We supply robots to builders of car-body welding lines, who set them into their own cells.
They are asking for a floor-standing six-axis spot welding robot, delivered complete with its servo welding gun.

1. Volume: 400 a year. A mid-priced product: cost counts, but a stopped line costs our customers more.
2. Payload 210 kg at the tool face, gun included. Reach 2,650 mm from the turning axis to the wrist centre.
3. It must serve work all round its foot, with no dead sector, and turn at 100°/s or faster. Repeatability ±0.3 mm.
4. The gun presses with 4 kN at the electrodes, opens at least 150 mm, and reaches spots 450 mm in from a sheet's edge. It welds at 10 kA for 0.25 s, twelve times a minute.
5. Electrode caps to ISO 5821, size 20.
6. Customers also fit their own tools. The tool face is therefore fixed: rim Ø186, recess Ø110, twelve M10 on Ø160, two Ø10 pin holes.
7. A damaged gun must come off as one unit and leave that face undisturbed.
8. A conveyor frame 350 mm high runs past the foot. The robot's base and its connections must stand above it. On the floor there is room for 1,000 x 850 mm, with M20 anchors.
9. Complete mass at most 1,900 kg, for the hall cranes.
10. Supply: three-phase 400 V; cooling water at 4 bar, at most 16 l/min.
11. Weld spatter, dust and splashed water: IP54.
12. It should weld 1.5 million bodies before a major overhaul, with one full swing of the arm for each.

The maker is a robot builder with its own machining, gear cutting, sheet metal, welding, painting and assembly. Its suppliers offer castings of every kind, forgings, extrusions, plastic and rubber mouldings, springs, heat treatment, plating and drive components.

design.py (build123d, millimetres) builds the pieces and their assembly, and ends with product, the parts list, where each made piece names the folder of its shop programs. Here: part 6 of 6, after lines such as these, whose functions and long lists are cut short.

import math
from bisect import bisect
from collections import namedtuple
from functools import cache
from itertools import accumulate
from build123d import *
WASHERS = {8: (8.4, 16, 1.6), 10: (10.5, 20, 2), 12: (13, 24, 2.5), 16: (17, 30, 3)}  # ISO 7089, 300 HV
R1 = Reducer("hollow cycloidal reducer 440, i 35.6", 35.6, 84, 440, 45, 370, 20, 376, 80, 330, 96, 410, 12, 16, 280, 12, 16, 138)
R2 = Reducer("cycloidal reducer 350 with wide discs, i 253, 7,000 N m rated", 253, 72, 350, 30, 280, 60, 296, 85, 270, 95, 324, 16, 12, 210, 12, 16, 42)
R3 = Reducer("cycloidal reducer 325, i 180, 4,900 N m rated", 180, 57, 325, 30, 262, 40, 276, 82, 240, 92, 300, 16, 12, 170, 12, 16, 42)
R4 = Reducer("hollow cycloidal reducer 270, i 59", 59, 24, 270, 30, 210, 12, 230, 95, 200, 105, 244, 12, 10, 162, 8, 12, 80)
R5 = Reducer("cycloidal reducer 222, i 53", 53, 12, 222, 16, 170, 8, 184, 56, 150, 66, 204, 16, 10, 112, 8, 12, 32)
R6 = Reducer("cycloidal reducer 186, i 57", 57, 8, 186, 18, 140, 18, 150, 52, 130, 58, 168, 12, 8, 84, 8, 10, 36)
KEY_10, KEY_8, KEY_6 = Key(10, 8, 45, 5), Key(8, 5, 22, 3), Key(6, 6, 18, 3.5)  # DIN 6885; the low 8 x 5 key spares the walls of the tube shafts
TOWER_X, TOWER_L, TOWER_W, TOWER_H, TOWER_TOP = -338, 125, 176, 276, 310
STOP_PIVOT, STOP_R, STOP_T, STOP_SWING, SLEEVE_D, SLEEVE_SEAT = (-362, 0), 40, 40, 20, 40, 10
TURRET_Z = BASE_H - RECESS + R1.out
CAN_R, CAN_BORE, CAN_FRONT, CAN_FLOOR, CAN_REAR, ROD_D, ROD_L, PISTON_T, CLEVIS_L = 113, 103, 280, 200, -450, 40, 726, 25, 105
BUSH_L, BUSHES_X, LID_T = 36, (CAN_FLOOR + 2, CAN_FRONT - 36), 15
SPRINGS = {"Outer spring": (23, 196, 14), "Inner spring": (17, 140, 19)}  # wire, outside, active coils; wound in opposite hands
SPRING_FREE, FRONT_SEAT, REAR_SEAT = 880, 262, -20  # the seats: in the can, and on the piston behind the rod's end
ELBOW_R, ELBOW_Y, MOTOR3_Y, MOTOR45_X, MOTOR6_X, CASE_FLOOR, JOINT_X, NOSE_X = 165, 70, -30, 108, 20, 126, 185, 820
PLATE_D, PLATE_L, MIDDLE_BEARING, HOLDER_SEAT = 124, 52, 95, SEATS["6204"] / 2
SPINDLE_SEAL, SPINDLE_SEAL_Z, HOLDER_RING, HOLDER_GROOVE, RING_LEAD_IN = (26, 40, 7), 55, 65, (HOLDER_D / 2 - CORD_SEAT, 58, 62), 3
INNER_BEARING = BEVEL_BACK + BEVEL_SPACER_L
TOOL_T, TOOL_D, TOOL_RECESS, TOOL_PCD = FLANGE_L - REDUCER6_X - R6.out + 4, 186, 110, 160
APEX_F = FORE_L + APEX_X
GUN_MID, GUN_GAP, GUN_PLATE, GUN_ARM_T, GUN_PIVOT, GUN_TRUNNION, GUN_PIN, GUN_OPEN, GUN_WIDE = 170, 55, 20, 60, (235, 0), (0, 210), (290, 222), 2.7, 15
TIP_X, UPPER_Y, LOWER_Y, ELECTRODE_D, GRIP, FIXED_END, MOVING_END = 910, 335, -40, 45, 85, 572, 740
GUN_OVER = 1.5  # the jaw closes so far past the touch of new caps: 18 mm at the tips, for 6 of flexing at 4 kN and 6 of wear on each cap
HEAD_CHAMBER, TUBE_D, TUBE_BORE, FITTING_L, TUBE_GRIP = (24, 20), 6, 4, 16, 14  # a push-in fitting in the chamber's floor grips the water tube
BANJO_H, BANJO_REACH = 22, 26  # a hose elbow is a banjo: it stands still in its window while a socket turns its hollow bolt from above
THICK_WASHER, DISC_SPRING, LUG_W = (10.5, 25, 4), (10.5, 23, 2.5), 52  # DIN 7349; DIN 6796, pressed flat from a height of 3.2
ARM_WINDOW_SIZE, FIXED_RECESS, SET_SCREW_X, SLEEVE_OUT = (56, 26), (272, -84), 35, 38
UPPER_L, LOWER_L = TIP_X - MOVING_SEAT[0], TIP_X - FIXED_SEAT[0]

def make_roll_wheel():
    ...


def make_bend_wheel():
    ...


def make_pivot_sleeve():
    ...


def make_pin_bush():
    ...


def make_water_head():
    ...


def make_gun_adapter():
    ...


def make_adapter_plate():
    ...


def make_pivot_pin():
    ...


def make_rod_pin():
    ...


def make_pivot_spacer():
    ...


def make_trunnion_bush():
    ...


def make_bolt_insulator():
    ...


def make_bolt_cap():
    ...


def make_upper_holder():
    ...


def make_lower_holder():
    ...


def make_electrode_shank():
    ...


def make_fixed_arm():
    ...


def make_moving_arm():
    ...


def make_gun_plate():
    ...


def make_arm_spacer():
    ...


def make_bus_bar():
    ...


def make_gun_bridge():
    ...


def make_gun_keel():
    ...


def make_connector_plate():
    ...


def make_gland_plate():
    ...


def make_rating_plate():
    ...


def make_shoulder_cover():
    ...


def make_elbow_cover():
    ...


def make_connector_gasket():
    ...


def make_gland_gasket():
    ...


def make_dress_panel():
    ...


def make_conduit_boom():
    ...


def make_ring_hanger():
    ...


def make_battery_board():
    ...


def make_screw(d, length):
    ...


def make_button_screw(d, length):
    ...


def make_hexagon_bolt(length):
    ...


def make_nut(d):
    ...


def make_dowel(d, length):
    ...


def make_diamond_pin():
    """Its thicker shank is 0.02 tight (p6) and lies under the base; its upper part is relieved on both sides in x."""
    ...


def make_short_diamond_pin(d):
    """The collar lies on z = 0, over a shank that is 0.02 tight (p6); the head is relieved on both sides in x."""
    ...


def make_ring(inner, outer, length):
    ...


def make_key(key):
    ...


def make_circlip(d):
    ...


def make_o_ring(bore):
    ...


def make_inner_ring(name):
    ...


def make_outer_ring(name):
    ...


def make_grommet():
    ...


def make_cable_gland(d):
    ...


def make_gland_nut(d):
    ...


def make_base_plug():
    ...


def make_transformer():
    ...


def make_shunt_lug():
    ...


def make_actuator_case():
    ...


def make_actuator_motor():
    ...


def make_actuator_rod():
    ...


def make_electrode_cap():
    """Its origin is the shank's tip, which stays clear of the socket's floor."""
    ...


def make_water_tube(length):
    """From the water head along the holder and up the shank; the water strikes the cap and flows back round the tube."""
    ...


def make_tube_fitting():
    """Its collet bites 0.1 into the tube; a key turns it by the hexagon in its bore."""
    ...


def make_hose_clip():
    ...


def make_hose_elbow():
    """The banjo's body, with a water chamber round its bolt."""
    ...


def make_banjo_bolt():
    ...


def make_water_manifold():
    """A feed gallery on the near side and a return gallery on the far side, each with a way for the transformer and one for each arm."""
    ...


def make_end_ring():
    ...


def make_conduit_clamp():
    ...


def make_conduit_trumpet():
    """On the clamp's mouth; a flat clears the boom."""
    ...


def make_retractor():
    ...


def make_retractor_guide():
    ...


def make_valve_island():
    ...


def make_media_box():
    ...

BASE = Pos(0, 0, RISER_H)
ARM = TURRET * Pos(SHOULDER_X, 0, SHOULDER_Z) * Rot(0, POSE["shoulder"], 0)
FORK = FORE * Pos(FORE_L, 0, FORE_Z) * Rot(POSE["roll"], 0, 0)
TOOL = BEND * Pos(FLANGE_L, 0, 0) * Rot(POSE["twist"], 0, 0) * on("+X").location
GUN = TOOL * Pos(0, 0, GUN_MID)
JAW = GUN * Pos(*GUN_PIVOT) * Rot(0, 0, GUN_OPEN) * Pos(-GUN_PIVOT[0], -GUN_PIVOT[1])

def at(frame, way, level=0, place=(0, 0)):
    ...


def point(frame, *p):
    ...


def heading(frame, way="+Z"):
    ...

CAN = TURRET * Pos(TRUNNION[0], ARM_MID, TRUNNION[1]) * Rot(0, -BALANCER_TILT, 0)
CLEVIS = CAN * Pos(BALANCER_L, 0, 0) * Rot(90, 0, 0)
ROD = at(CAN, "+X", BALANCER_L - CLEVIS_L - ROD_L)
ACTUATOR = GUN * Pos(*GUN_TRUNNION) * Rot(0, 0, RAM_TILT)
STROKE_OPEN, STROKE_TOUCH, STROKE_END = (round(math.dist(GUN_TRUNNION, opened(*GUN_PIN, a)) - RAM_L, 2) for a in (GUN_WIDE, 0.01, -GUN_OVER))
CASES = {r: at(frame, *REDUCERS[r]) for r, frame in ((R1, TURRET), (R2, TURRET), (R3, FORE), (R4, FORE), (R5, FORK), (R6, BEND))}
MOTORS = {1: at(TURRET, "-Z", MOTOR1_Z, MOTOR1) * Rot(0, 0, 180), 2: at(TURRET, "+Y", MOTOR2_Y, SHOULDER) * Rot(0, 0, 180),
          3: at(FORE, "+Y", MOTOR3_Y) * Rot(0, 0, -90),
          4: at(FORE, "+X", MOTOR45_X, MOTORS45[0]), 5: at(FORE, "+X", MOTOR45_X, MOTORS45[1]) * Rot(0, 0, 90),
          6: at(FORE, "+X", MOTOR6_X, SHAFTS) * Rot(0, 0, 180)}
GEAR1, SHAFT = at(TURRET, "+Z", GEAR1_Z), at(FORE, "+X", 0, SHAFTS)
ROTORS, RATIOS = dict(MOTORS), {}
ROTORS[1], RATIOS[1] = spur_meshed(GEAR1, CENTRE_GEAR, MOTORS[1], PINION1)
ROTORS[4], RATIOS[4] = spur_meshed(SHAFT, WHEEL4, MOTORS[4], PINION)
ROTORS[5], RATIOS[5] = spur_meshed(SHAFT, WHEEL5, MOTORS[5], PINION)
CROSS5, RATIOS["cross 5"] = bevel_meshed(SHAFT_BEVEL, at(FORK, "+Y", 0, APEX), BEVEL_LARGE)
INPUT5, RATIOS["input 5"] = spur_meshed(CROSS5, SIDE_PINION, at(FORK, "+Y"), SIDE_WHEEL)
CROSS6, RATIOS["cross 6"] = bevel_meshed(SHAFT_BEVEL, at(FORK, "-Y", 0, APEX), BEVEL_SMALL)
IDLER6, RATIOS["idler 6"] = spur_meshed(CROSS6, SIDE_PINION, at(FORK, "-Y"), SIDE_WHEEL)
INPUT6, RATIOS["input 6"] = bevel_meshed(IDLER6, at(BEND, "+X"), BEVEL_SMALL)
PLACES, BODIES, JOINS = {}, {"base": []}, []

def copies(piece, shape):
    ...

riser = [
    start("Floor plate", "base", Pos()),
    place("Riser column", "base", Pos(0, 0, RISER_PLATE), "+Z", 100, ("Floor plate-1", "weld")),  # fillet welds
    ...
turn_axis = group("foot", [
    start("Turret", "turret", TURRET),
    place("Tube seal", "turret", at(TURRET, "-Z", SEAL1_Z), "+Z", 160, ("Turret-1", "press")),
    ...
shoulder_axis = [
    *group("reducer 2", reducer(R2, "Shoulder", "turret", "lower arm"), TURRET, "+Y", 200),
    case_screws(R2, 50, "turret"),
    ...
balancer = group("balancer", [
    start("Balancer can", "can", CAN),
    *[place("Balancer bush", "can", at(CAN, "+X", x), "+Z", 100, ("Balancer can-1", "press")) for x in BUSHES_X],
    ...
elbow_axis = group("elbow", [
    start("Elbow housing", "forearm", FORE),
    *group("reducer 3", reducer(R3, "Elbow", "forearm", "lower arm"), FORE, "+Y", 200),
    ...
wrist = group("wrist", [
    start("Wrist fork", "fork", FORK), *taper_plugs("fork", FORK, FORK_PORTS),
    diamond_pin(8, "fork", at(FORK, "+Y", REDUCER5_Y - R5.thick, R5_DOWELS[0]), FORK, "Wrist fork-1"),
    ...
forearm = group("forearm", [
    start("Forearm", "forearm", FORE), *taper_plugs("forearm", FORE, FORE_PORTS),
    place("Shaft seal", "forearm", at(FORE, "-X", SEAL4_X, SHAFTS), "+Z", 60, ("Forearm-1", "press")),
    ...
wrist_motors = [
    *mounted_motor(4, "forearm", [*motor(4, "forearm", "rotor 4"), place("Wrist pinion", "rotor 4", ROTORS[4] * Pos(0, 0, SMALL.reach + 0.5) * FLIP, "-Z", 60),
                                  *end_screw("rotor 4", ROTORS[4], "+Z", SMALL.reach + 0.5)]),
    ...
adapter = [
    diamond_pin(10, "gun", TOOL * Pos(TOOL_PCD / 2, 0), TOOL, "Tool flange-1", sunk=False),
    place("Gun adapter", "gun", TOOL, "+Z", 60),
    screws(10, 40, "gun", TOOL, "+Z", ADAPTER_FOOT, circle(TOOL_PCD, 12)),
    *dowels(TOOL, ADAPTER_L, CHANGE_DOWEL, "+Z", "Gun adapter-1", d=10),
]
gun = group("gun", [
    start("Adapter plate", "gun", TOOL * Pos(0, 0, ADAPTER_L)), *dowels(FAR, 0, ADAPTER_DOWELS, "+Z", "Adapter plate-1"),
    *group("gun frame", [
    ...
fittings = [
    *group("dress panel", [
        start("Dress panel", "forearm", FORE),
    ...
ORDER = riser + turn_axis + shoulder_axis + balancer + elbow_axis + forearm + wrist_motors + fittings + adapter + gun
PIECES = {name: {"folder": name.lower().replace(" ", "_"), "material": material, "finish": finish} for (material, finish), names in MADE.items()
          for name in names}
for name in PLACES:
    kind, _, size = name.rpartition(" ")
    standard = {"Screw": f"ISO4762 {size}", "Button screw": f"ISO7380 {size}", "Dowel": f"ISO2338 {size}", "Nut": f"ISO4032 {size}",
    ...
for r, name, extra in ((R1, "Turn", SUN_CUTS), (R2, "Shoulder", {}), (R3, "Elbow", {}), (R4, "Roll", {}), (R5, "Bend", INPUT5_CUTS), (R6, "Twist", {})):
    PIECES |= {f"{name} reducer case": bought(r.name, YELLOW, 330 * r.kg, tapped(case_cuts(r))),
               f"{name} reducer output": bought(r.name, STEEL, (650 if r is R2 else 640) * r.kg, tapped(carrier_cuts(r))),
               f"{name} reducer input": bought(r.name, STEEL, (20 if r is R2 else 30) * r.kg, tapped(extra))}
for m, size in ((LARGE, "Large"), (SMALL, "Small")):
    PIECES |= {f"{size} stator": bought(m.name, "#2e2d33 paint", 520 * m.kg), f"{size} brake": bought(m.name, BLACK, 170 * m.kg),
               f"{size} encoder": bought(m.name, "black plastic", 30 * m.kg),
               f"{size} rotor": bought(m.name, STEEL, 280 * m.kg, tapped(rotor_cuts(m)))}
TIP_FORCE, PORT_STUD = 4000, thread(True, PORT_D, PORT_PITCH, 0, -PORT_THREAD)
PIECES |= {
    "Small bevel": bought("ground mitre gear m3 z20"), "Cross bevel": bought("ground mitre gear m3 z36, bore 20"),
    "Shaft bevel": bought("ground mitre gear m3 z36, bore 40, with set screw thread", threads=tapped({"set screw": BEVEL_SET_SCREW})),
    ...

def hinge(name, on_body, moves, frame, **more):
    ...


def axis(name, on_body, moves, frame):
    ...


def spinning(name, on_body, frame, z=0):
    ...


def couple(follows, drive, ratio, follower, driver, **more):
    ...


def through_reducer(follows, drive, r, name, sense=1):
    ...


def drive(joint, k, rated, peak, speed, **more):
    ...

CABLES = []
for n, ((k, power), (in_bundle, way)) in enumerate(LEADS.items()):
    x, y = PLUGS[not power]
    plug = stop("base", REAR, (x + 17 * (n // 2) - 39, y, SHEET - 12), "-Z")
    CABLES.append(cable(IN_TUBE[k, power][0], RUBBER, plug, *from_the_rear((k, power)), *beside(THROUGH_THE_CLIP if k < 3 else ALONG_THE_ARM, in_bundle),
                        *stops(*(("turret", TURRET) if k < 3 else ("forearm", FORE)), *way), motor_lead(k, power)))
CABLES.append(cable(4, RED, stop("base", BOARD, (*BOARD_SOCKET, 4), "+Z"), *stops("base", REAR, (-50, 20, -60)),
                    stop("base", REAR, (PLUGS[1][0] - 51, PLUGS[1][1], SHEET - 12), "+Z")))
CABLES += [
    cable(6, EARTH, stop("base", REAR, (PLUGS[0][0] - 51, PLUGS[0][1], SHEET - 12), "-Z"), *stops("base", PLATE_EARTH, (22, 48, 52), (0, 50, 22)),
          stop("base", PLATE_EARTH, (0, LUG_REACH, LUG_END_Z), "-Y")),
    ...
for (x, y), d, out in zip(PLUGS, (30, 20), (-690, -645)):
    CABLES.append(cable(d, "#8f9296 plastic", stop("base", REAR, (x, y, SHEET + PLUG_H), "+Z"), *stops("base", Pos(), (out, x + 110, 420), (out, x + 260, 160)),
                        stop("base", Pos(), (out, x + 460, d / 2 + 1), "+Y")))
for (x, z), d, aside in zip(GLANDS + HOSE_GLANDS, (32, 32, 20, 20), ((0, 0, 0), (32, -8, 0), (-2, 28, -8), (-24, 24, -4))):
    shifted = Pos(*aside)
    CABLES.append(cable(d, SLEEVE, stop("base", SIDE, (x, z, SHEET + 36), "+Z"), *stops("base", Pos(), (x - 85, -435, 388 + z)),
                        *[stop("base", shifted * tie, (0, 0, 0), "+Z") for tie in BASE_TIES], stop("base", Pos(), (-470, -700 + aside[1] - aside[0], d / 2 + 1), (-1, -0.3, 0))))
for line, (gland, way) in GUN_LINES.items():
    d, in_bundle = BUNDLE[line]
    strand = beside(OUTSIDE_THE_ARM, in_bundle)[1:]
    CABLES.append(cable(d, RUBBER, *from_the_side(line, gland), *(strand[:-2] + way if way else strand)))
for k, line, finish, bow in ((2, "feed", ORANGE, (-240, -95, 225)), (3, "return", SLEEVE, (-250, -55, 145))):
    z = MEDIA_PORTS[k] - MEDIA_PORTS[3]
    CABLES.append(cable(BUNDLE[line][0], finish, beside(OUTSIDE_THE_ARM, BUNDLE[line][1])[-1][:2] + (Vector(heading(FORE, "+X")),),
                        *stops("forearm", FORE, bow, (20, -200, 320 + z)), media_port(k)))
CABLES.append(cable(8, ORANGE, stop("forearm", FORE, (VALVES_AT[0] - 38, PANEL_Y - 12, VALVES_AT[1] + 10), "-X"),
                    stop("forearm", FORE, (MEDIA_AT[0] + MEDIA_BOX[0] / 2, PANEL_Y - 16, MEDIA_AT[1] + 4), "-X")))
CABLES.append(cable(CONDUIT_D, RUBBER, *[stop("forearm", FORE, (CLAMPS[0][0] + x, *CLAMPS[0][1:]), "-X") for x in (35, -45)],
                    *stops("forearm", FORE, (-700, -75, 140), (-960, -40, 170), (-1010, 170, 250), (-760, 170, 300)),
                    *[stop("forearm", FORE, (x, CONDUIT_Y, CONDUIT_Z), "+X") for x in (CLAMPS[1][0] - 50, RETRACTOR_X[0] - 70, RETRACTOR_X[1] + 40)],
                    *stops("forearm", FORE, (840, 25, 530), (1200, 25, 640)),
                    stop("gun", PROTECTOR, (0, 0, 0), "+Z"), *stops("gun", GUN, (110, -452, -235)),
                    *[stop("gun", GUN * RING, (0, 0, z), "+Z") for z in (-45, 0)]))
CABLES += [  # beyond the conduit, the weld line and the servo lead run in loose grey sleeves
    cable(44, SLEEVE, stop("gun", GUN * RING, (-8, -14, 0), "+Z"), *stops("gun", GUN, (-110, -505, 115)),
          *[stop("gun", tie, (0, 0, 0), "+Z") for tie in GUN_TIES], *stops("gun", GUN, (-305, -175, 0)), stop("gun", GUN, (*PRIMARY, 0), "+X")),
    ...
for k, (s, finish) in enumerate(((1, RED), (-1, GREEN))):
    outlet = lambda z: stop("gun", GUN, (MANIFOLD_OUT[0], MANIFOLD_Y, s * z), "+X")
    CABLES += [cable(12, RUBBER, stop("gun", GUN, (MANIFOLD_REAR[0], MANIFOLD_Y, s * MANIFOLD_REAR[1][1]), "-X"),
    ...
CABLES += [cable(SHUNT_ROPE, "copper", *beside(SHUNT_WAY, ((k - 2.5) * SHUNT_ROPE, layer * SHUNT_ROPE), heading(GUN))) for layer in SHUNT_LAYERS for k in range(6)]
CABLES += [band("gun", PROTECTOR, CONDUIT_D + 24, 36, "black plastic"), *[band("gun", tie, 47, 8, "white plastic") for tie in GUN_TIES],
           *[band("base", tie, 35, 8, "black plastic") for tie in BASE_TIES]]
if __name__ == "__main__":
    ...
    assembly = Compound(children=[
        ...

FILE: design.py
        PLACES["Roll wheel"][0] * make_roll_wheel(),  # Roll wheel-1
        PLACES["Circlip 60"][0] * make_circlip(60),  # Circlip 60-1
        PLACES["Inner ring 6808"][0] * make_inner_ring("6808"),  # Inner ring 6808-1
        PLACES["Outer ring 6808"][0] * make_outer_ring("6808"),  # Outer ring 6808-1
        PLACES["Bend wheel"][0] * make_bend_wheel(),  # Bend wheel-1
        PLACES["Circlip 38"][0] * make_circlip(38),  # Circlip 38-1
        PLACES["Gun adapter"][0] * make_gun_adapter(),  # Gun adapter-1
        PLACES["Adapter plate"][0] * make_adapter_plate(),  # Adapter plate-1
        *copies("Gun plate", make_gun_plate()),  # Gun plate
        *copies("Trunnion bush", make_trunnion_bush()),  # Trunnion bush
        PLACES["Gun bridge"][0] * make_gun_bridge(),  # Gun bridge-1
        PLACES["Gun keel"][0] * make_gun_keel(),  # Gun keel-1
        PLACES["Transformer"][0] * make_transformer(),  # Transformer-1
        *copies("Arm spacer", make_arm_spacer()),  # Arm spacer
        *copies("Pivot spacer", make_pivot_spacer()),  # Pivot spacer
        PLACES["Fixed arm"][0] * make_fixed_arm(),  # Fixed arm-1
        *copies("Bolt insulator", make_bolt_insulator()),  # Bolt insulator
        PLACES["Lower holder"][0] * make_lower_holder(),  # Lower holder-1
        *copies("Electrode shank", make_electrode_shank()),  # Electrode shank
        *copies("Electrode cap", make_electrode_cap()),  # Electrode cap
        *copies("Hose elbow", make_hose_elbow()),  # Hose elbow
        *copies("Banjo bolt", make_banjo_bolt()),  # Banjo bolt
        *copies("Water head", make_water_head()),  # Water head
        *copies("Tube fitting", make_tube_fitting()),  # Tube fitting
        PLACES["Lower water tube"][0] * make_water_tube(LOWER_L),  # Lower water tube-1
        PLACES["Upper water tube"][0] * make_water_tube(UPPER_L),  # Upper water tube-1
        *copies("Hose clip", make_hose_clip()),  # Hose clip
        PLACES["Bus bar"][0] * make_bus_bar(),  # Bus bar-1
        *copies("Shunt lug", make_shunt_lug()),  # Shunt lug
        *copies("Thick washer", make_ring(*THICK_WASHER)),  # Thick washer
        *copies("Disc spring", make_ring(*DISC_SPRING)),  # Disc spring
        PLACES["Actuator case"][0] * make_actuator_case(),  # Actuator case-1
        PLACES["Actuator motor"][0] * make_actuator_motor(),  # Actuator motor-1
        PLACES["Actuator rod"][0] * make_actuator_rod(),  # Actuator rod-1
        PLACES["Moving arm"][0] * make_moving_arm(),  # Moving arm-1
        PLACES["Pivot bush"][0] * make_ring(SLEEVE_OUT + 0.08, SLEEVE_OUT + 8.04, GUN_ARM_T),  # Pivot bush-1
        PLACES["Pivot sleeve"][0] * make_pivot_sleeve(),  # Pivot sleeve-1
        *copies("Pin bush", make_pin_bush()),  # Pin bush
        PLACES["Upper holder"][0] * make_upper_holder(),  # Upper holder-1
        PLACES["Rod pin"][0] * make_rod_pin(),  # Rod pin-1
        PLACES["Pivot pin"][0] * make_pivot_pin(),  # Pivot pin-1
        *copies("Bolt cap", make_bolt_cap()),  # Bolt cap
        PLACES["Water manifold"][0] * make_water_manifold(),  # Water manifold-1
        PLACES["Ring hanger"][0] * make_ring_hanger(),  # Ring hanger-1
        PLACES["End ring"][0] * make_end_ring(),  # End ring-1
        PLACES["Dress panel"][0] * make_dress_panel(),  # Dress panel-1
        PLACES["Retractor"][0] * make_retractor(),  # Retractor-1
        PLACES["Retractor guide"][0] * make_retractor_guide(),  # Retractor guide-1
        PLACES["Media box"][0] * make_media_box(),  # Media box-1
        PLACES["Valve island"][0] * make_valve_island(),  # Valve island-1
        PLACES["Conduit boom"][0] * make_conduit_boom(),  # Conduit boom-1
        *copies("Conduit clamp", make_conduit_clamp()),  # Conduit clamp
        PLACES["Conduit trumpet"][0] * make_conduit_trumpet(),  # Conduit trumpet-1
        PLACES["Shoulder cover"][0] * make_shoulder_cover(),  # Shoulder cover-1
        *copies("Grommet", make_grommet()),  # Grommet
        PLACES["Elbow cover"][0] * make_elbow_cover(),  # Elbow cover-1
        PLACES["Connector gasket"][0] * make_connector_gasket(),  # Connector gasket-1
        PLACES["Gland gasket"][0] * make_gland_gasket(),  # Gland gasket-1
        PLACES["Connector plate"][0] * make_connector_plate(),  # Connector plate-1
        *copies("Standoff", make_ring(3, 4.2, 8)),  # Standoff
        *copies("Base plug", make_base_plug()),  # Base plug
        PLACES["Battery board"][0] * make_battery_board(),  # Battery board-1
        PLACES["Gland plate"][0] * make_gland_plate(),  # Gland plate-1
        *copies("Cable gland", make_cable_gland(40)),  # Cable gland
        *copies("Gland nut", make_gland_nut(40)),  # Gland nut
        *copies("Hose gland", make_cable_gland(32)),  # Hose gland
        *copies("Hose gland nut", make_gland_nut(32)),  # Hose gland nut
        PLACES["Rating plate"][0] * make_rating_plate(),  # Rating plate-1
        *copies("Button screw M6x12", make_button_screw(6, 12)),  # Button screw M6x12
        *copies("Button screw M8x16", make_button_screw(8, 16)),  # Button screw M8x16
        *copies("Dowel 8x24", make_dowel(8, 24)),  # Dowel 8x24
        PLACES["Dowel 10x24"][0] * make_dowel(10, 24),  # Dowel 10x24-1
        PLACES["Dowel 10x28"][0] * make_dowel(10, 28),  # Dowel 10x28-1
        *copies("Diamond pin 8", make_short_diamond_pin(8)),  # Diamond pin 8
        *copies("Diamond pin 10", make_short_diamond_pin(10)),  # Diamond pin 10
        PLACES["Dowel 12x40"][0] * make_dowel(12, 40),  # Dowel 12x40-1
        PLACES["Diamond pin"][0] * make_diamond_pin(),  # Diamond pin-1
        *copies("Hexagon bolt M10x35", make_hexagon_bolt(35)),  # Hexagon bolt M10x35
        *copies("Hexagon bolt M10x40", make_hexagon_bolt(40)),  # Hexagon bolt M10x40
        *copies("Key 6x6", make_key(KEY_6)),  # Key 6x6
        *copies("Key 8x5", make_key(KEY_8)),  # Key 8x5
        *copies("Key 10x8", make_key(KEY_10)),  # Key 10x8
        *copies("Nut M4", make_nut(4)),  # Nut M4
        PLACES["Nut M6"][0] * make_nut(6),  # Nut M6-1
        PLACES["Nut M8"][0] * make_nut(8),  # Nut M8-1
        *copies("Nut M16", make_nut(16)),  # Nut M16
        *copies("O-ring 27", make_o_ring(27)),  # O-ring 27
        *copies("O-ring 65", make_o_ring(HOLDER_RING)),  # O-ring 65
        *copies("O-ring 115", make_o_ring(115)),  # O-ring 115
        *copies("O-ring 119", make_o_ring(119)),  # O-ring 119
        PLACES["O-ring 145"][0] * make_o_ring(145),  # O-ring 145-1
        PLACES["O-ring 185"][0] * make_o_ring(185),  # O-ring 185-1
        PLACES["O-ring 215"][0] * make_o_ring(215),  # O-ring 215-1
        PLACES["O-ring 267"][0] * make_o_ring(267),  # O-ring 267-1
        PLACES["O-ring 285"][0] * make_o_ring(285),  # O-ring 285-1
        PLACES["O-ring 375"][0] * make_o_ring(375),  # O-ring 375-1
        *copies("Screw M3x6", make_screw(3, 6)),  # Screw M3x6
        *copies("Screw M4x12", make_screw(4, 12)),  # Screw M4x12
        *copies("Screw M5x10", make_screw(5, 10)),  # Screw M5x10
        *copies("Screw M5x16", make_screw(5, 16)),  # Screw M5x16
        *copies("Screw M6x16", make_screw(6, 16)),  # Screw M6x16
        *copies("Screw M6x20", make_screw(6, 20)),  # Screw M6x20
        *copies("Screw M6x30", make_screw(6, 30)),  # Screw M6x30
        *copies("Screw M8x16", make_screw(8, 16)),  # Screw M8x16
        *copies("Screw M8x20", make_screw(8, 20)),  # Screw M8x20
        *copies("Screw M8x25", make_screw(8, 25)),  # Screw M8x25
        *copies("Screw M8x30", make_screw(8, 30)),  # Screw M8x30
        *copies("Screw M8x35", make_screw(8, 35)),  # Screw M8x35
        *copies("Screw M8x50", make_screw(8, 50)),  # Screw M8x50
        *copies("Screw M8x70", make_screw(8, 70)),  # Screw M8x70
        *copies("Screw M10x25", make_screw(10, 25)),  # Screw M10x25
        *copies("Screw M10x30", make_screw(10, 30)),  # Screw M10x30
        *copies("Screw M10x35", make_screw(10, 35)),  # Screw M10x35
        *copies("Screw M10x40", make_screw(10, 40)),  # Screw M10x40
        *copies("Screw M10x45", make_screw(10, 45)),  # Screw M10x45
        *copies("Screw M12x25", make_screw(12, 25)),  # Screw M12x25
        *copies("Screw M12x40", make_screw(12, 40)),  # Screw M12x40
        *copies("Screw M12x50", make_screw(12, 50)),  # Screw M12x50
        *copies("Screw M12x70", make_screw(12, 70)),  # Screw M12x70
        *copies("Screw M12x80", make_screw(12, 80)),  # Screw M12x80
        *copies("Screw M12x100", make_screw(12, 100)),  # Screw M12x100
        *copies("Screw M16x45", make_screw(16, 45)),  # Screw M16x45
        *copies("Screw M16x50", make_screw(16, 50)),  # Screw M16x50
        *copies("Screw M16x55", make_screw(16, 55)),  # Screw M16x55
        PLACES["Screw M16x60"][0] * make_screw(16, 60),  # Screw M16x60-1
        *copies("Screw M16x70", make_screw(16, 70)),  # Screw M16x70
        *copies("Screw M16x180", make_screw(16, 180)),  # Screw M16x180
        PLACES["Screw M20x55"][0] * make_screw(20, 55),  # Screw M20x55-1
        PLACES["Screw M20x60"][0] * make_screw(20, 60),  # Screw M20x60-1
        *copies("Screw M20x70", make_screw(20, 70)),  # Screw M20x70
        *copies("Washer M8", make_ring(*WASHERS[8])),  # Washer M8
        *copies("Washer M10", make_ring(*WASHERS[10])),  # Washer M10
        *copies("Washer M12", make_ring(*WASHERS[12])),  # Washer M12
        *copies("Washer M16", make_ring(*WASHERS[16])),  # Washer M16
    ])

    product = {
        "name": "Six-axis spot welding robot with servo gun",
        "yearly": 400,
        "pieces": PIECES,
        "bodies": BODIES,
        "joins": JOINS,

        "joints": [
            axis("turn", "base", "turret", at(BASE, "+Z", TURRET_Z - 30)),
            axis("shoulder", "turret", "lower arm", CASES[R2] * Pos(0, 0, 30)),
            axis("elbow", "lower arm", "forearm", CASES[R3] * Pos(0, 0, 30)),
            axis("roll", "forearm", "fork", CASES[R4] * Pos(0, 0, 40)),
            axis("bend", "fork", "bend", at(FORK, "+Y")),
            axis("twist", "bend", "gun", CASES[R6] * Pos(0, 0, 20)),
            hinge("jaw", "gun", "jaw", GUN * Pos(*GUN_PIVOT), range=[-GUN_OVER - GUN_OPEN - 0.1, GUN_WIDE - GUN_OPEN + 0.1]),
            hinge("actuator", "gun", "actuator", ACTUATOR, range=[-1, 2]),
            {"name": "squeeze", "type": "slide", "on": "actuator", "moves": "ram", "at": point(ACTUATOR, 60, 0, 0), "axis": heading(ACTUATOR, "+X"),
             "range": [STROKE_OPEN, STROKE_END]},
            hinge("balancer", "turret", "can", at(CAN, "+Y"), range=[-2, 42]),
            {"name": "balancer rod", "type": "slide", "on": "can", "moves": "rod", "at": point(CAN, CAN_FRONT - BUSH_L / 2, 0, 0), "axis": heading(CAN, "+X"),
             "range": [-126, 96]},
            hinge("stop lever", "base", "stop lever", at(BASE, "+Z", TOWER_H + STOP_T / 2, STOP_PIVOT), range=[-STOP_SWING, STOP_SWING]),
            spinning("centre gear", "turret", GEAR1, 50),
            spinning("rotor 1", "turret", MOTORS[1], -100), spinning("rotor 2", "turret", MOTORS[2], -100), spinning("rotor 3", "forearm", MOTORS[3], -100),
            spinning("rotor 4", "forearm", MOTORS[4], -80), spinning("rotor 5", "forearm", MOTORS[5], -80),
            spinning("shaft 4", "forearm", SHAFT, JOINT_X + 6), spinning("shaft 5", "fork", SHAFT, APEX_F - MIDDLE_BEARING - 7),
            spinning("shaft 6", "fork", SHAFT, APEX_F - INNER_BEARING - 3),
            spinning("cross 5", "fork", CROSS5, 97), spinning("input 5", "fork", INPUT5, 110), spinning("cross 6", "fork", CROSS6, 97),
            spinning("idler 6", "fork", IDLER6, 97), spinning("input 6", "bend", INPUT6, 97),
        ],
        "loops": [
            {"between": ["lower arm", "rod"], "at": point(CLEVIS, 0, 0, 0), "axis": heading(ARM, "+Y")},
            {"between": ["jaw", "ram"], "at": point(JAW, *GUN_PIN, 0), "axis": heading(GUN)},
        ],
        # The wrist is a differential: rolling also turns the trains of bend and twist, and bending that of twist, and the controller turns their motors
        # to make up for it. A couple follows one joint and "with" names one, so each train is listed for its own axis alone
        "couples": [
            through_reducer("centre gear", "turn", R1, "Turn", -1),
            couple("rotor 1", "centre gear", RATIOS[1], "Turn pinion-1", "Centre gear-1"),
            through_reducer("rotor 2", "shoulder", R2, "Shoulder"),
            through_reducer("rotor 3", "elbow", R3, "Elbow", -1),
            through_reducer("shaft 4", "roll", R4, "Roll"),
            couple("rotor 4", "shaft 4", RATIOS[4], "Wrist pinion-1", "Roll wheel-1"),
            through_reducer("input 5", "bend", R5, "Bend"),
            couple("cross 5", "input 5", 1 / RATIOS["input 5"], "Side pinion-1", "Side wheel-1"),
            couple("shaft 5", "cross 5", -1 / RATIOS["cross 5"], "Shaft bevel-1", "Cross bevel-1"),
            couple("rotor 5", "shaft 5", RATIOS[5], "Wrist pinion-2", "Bend wheel-1"),
            through_reducer("input 6", "twist", R6, "Twist"),
            couple("idler 6", "input 6", 1 / RATIOS["input 6"], "Small bevel-3", "Small bevel-2"),
            couple("cross 6", "idler 6", 1 / RATIOS["idler 6"], "Side pinion-2", "Side wheel-2"),
            couple("shaft 6", "cross 6", -1 / RATIOS["cross 6"], "Small bevel-4", "Small bevel-1"),
        ],
        "followers": [{"joint": "stop lever", "between": ["Stop lever-1", "Stop dog-1"], "pushed": True}],
        "springs": [{"copy": f"{name}-1", "from": ["rod", point(ROD, 0, 0, REAR_SEAT)], "to": ["can", point(CAN, FRONT_SEAT, 0, 0)]} for name in SPRINGS],
        # Torques are the lesser of the reducer's rating and the motor's torque x ratio x 0.8.
        # With 210 kg at the flange the shoulder holds at most 6.4 kN m beside the balancer's share, and the elbow 4.9.
        "drives": [
            drive("turn", 1, 3900, 9800, 120), drive("shoulder", 2, 7000, 15000, 71), drive("elbow", 3, 4900, 12250, 100),
            drive("roll", 4, 1370, 3400, 140), drive("bend", 5, 1370, 3400, 130, **{"with": "roll"}), drive("twist", 6, 613, 1500, 220, **{"with": "bend"}),
            {"joint": "squeeze", "by": ["Actuator case-1", "Actuator rod-1"], "rated": 13000, "peak": 16000, "speed": 110, "brake": True},
        ],
        "tools": [{"on": "Tool flange-1", "at": point(TOOL, 0, 0, 0), "payload_kg": 210}],  # the rating takes in the 110 kg gun, which is drawn as well
        "cables": CABLES,
        "order": ORDER,
        "show": [
            {"move": {"squeeze": STROKE_OPEN}, "seconds": 0.5},
            {"move": {"turn": 35, "shoulder": -35, "elbow": -40, "roll": -50, "bend": 45, "twist": 40}, "seconds": 1.6},
            {"move": {"squeeze": STROKE_TOUCH}, "seconds": 0.5},
            {"move": {"squeeze": STROKE_OPEN}, "seconds": 0.5},
            {"move": {"turn": -30, "shoulder": -15, "elbow": -25, "roll": 20, "bend": 30, "twist": -30}, "seconds": 1.5},
            {"move": {"squeeze": STROKE_TOUCH}, "seconds": 0.5},
            {"move": {"squeeze": STROKE_OPEN}, "seconds": 0.4},
            {"move": {"turn": 0, "shoulder": 0, "elbow": 0, "roll": 0, "bend": 0, "twist": 0}, "seconds": 1.2},
            {"move": {"squeeze": STROKE_TOUCH}, "seconds": 0.5},
        ],
        "stands": False,
        "mounted": ["Floor plate-1"],  # by eight M20 anchors, levelled on shims, inside a fenced cell
        "spec": {
            "grams": 1615000,
            "volts": 400,
            "ip": 54,
            "mates": [["Tool flange-1", f"PCD {TOOL_PCD}"]],
            "work": [{"drive": "squeeze", "by": "motor", "out": "jaw", "travel": GUN_WIDE + GUN_OVER, "newtons": TIP_FORCE * (TIP_X - GUN_PIVOT[0]),
                      "rated": 13000}],
            "flows": [{"of": "water", "bar": 4, "bore": bore, "in": point(feed, 2 - BANJO_REACH, 0, BANJO_H / 2),
                       "out": point(back, 2 - BANJO_REACH, 0, BANJO_H / 2)}
                      for feed, back, bore in zip(PLACES["Hose elbow"][::2], PLACES["Hose elbow"][1::2], (6, TUBE_BORE, TUBE_BORE))],
        },
    }
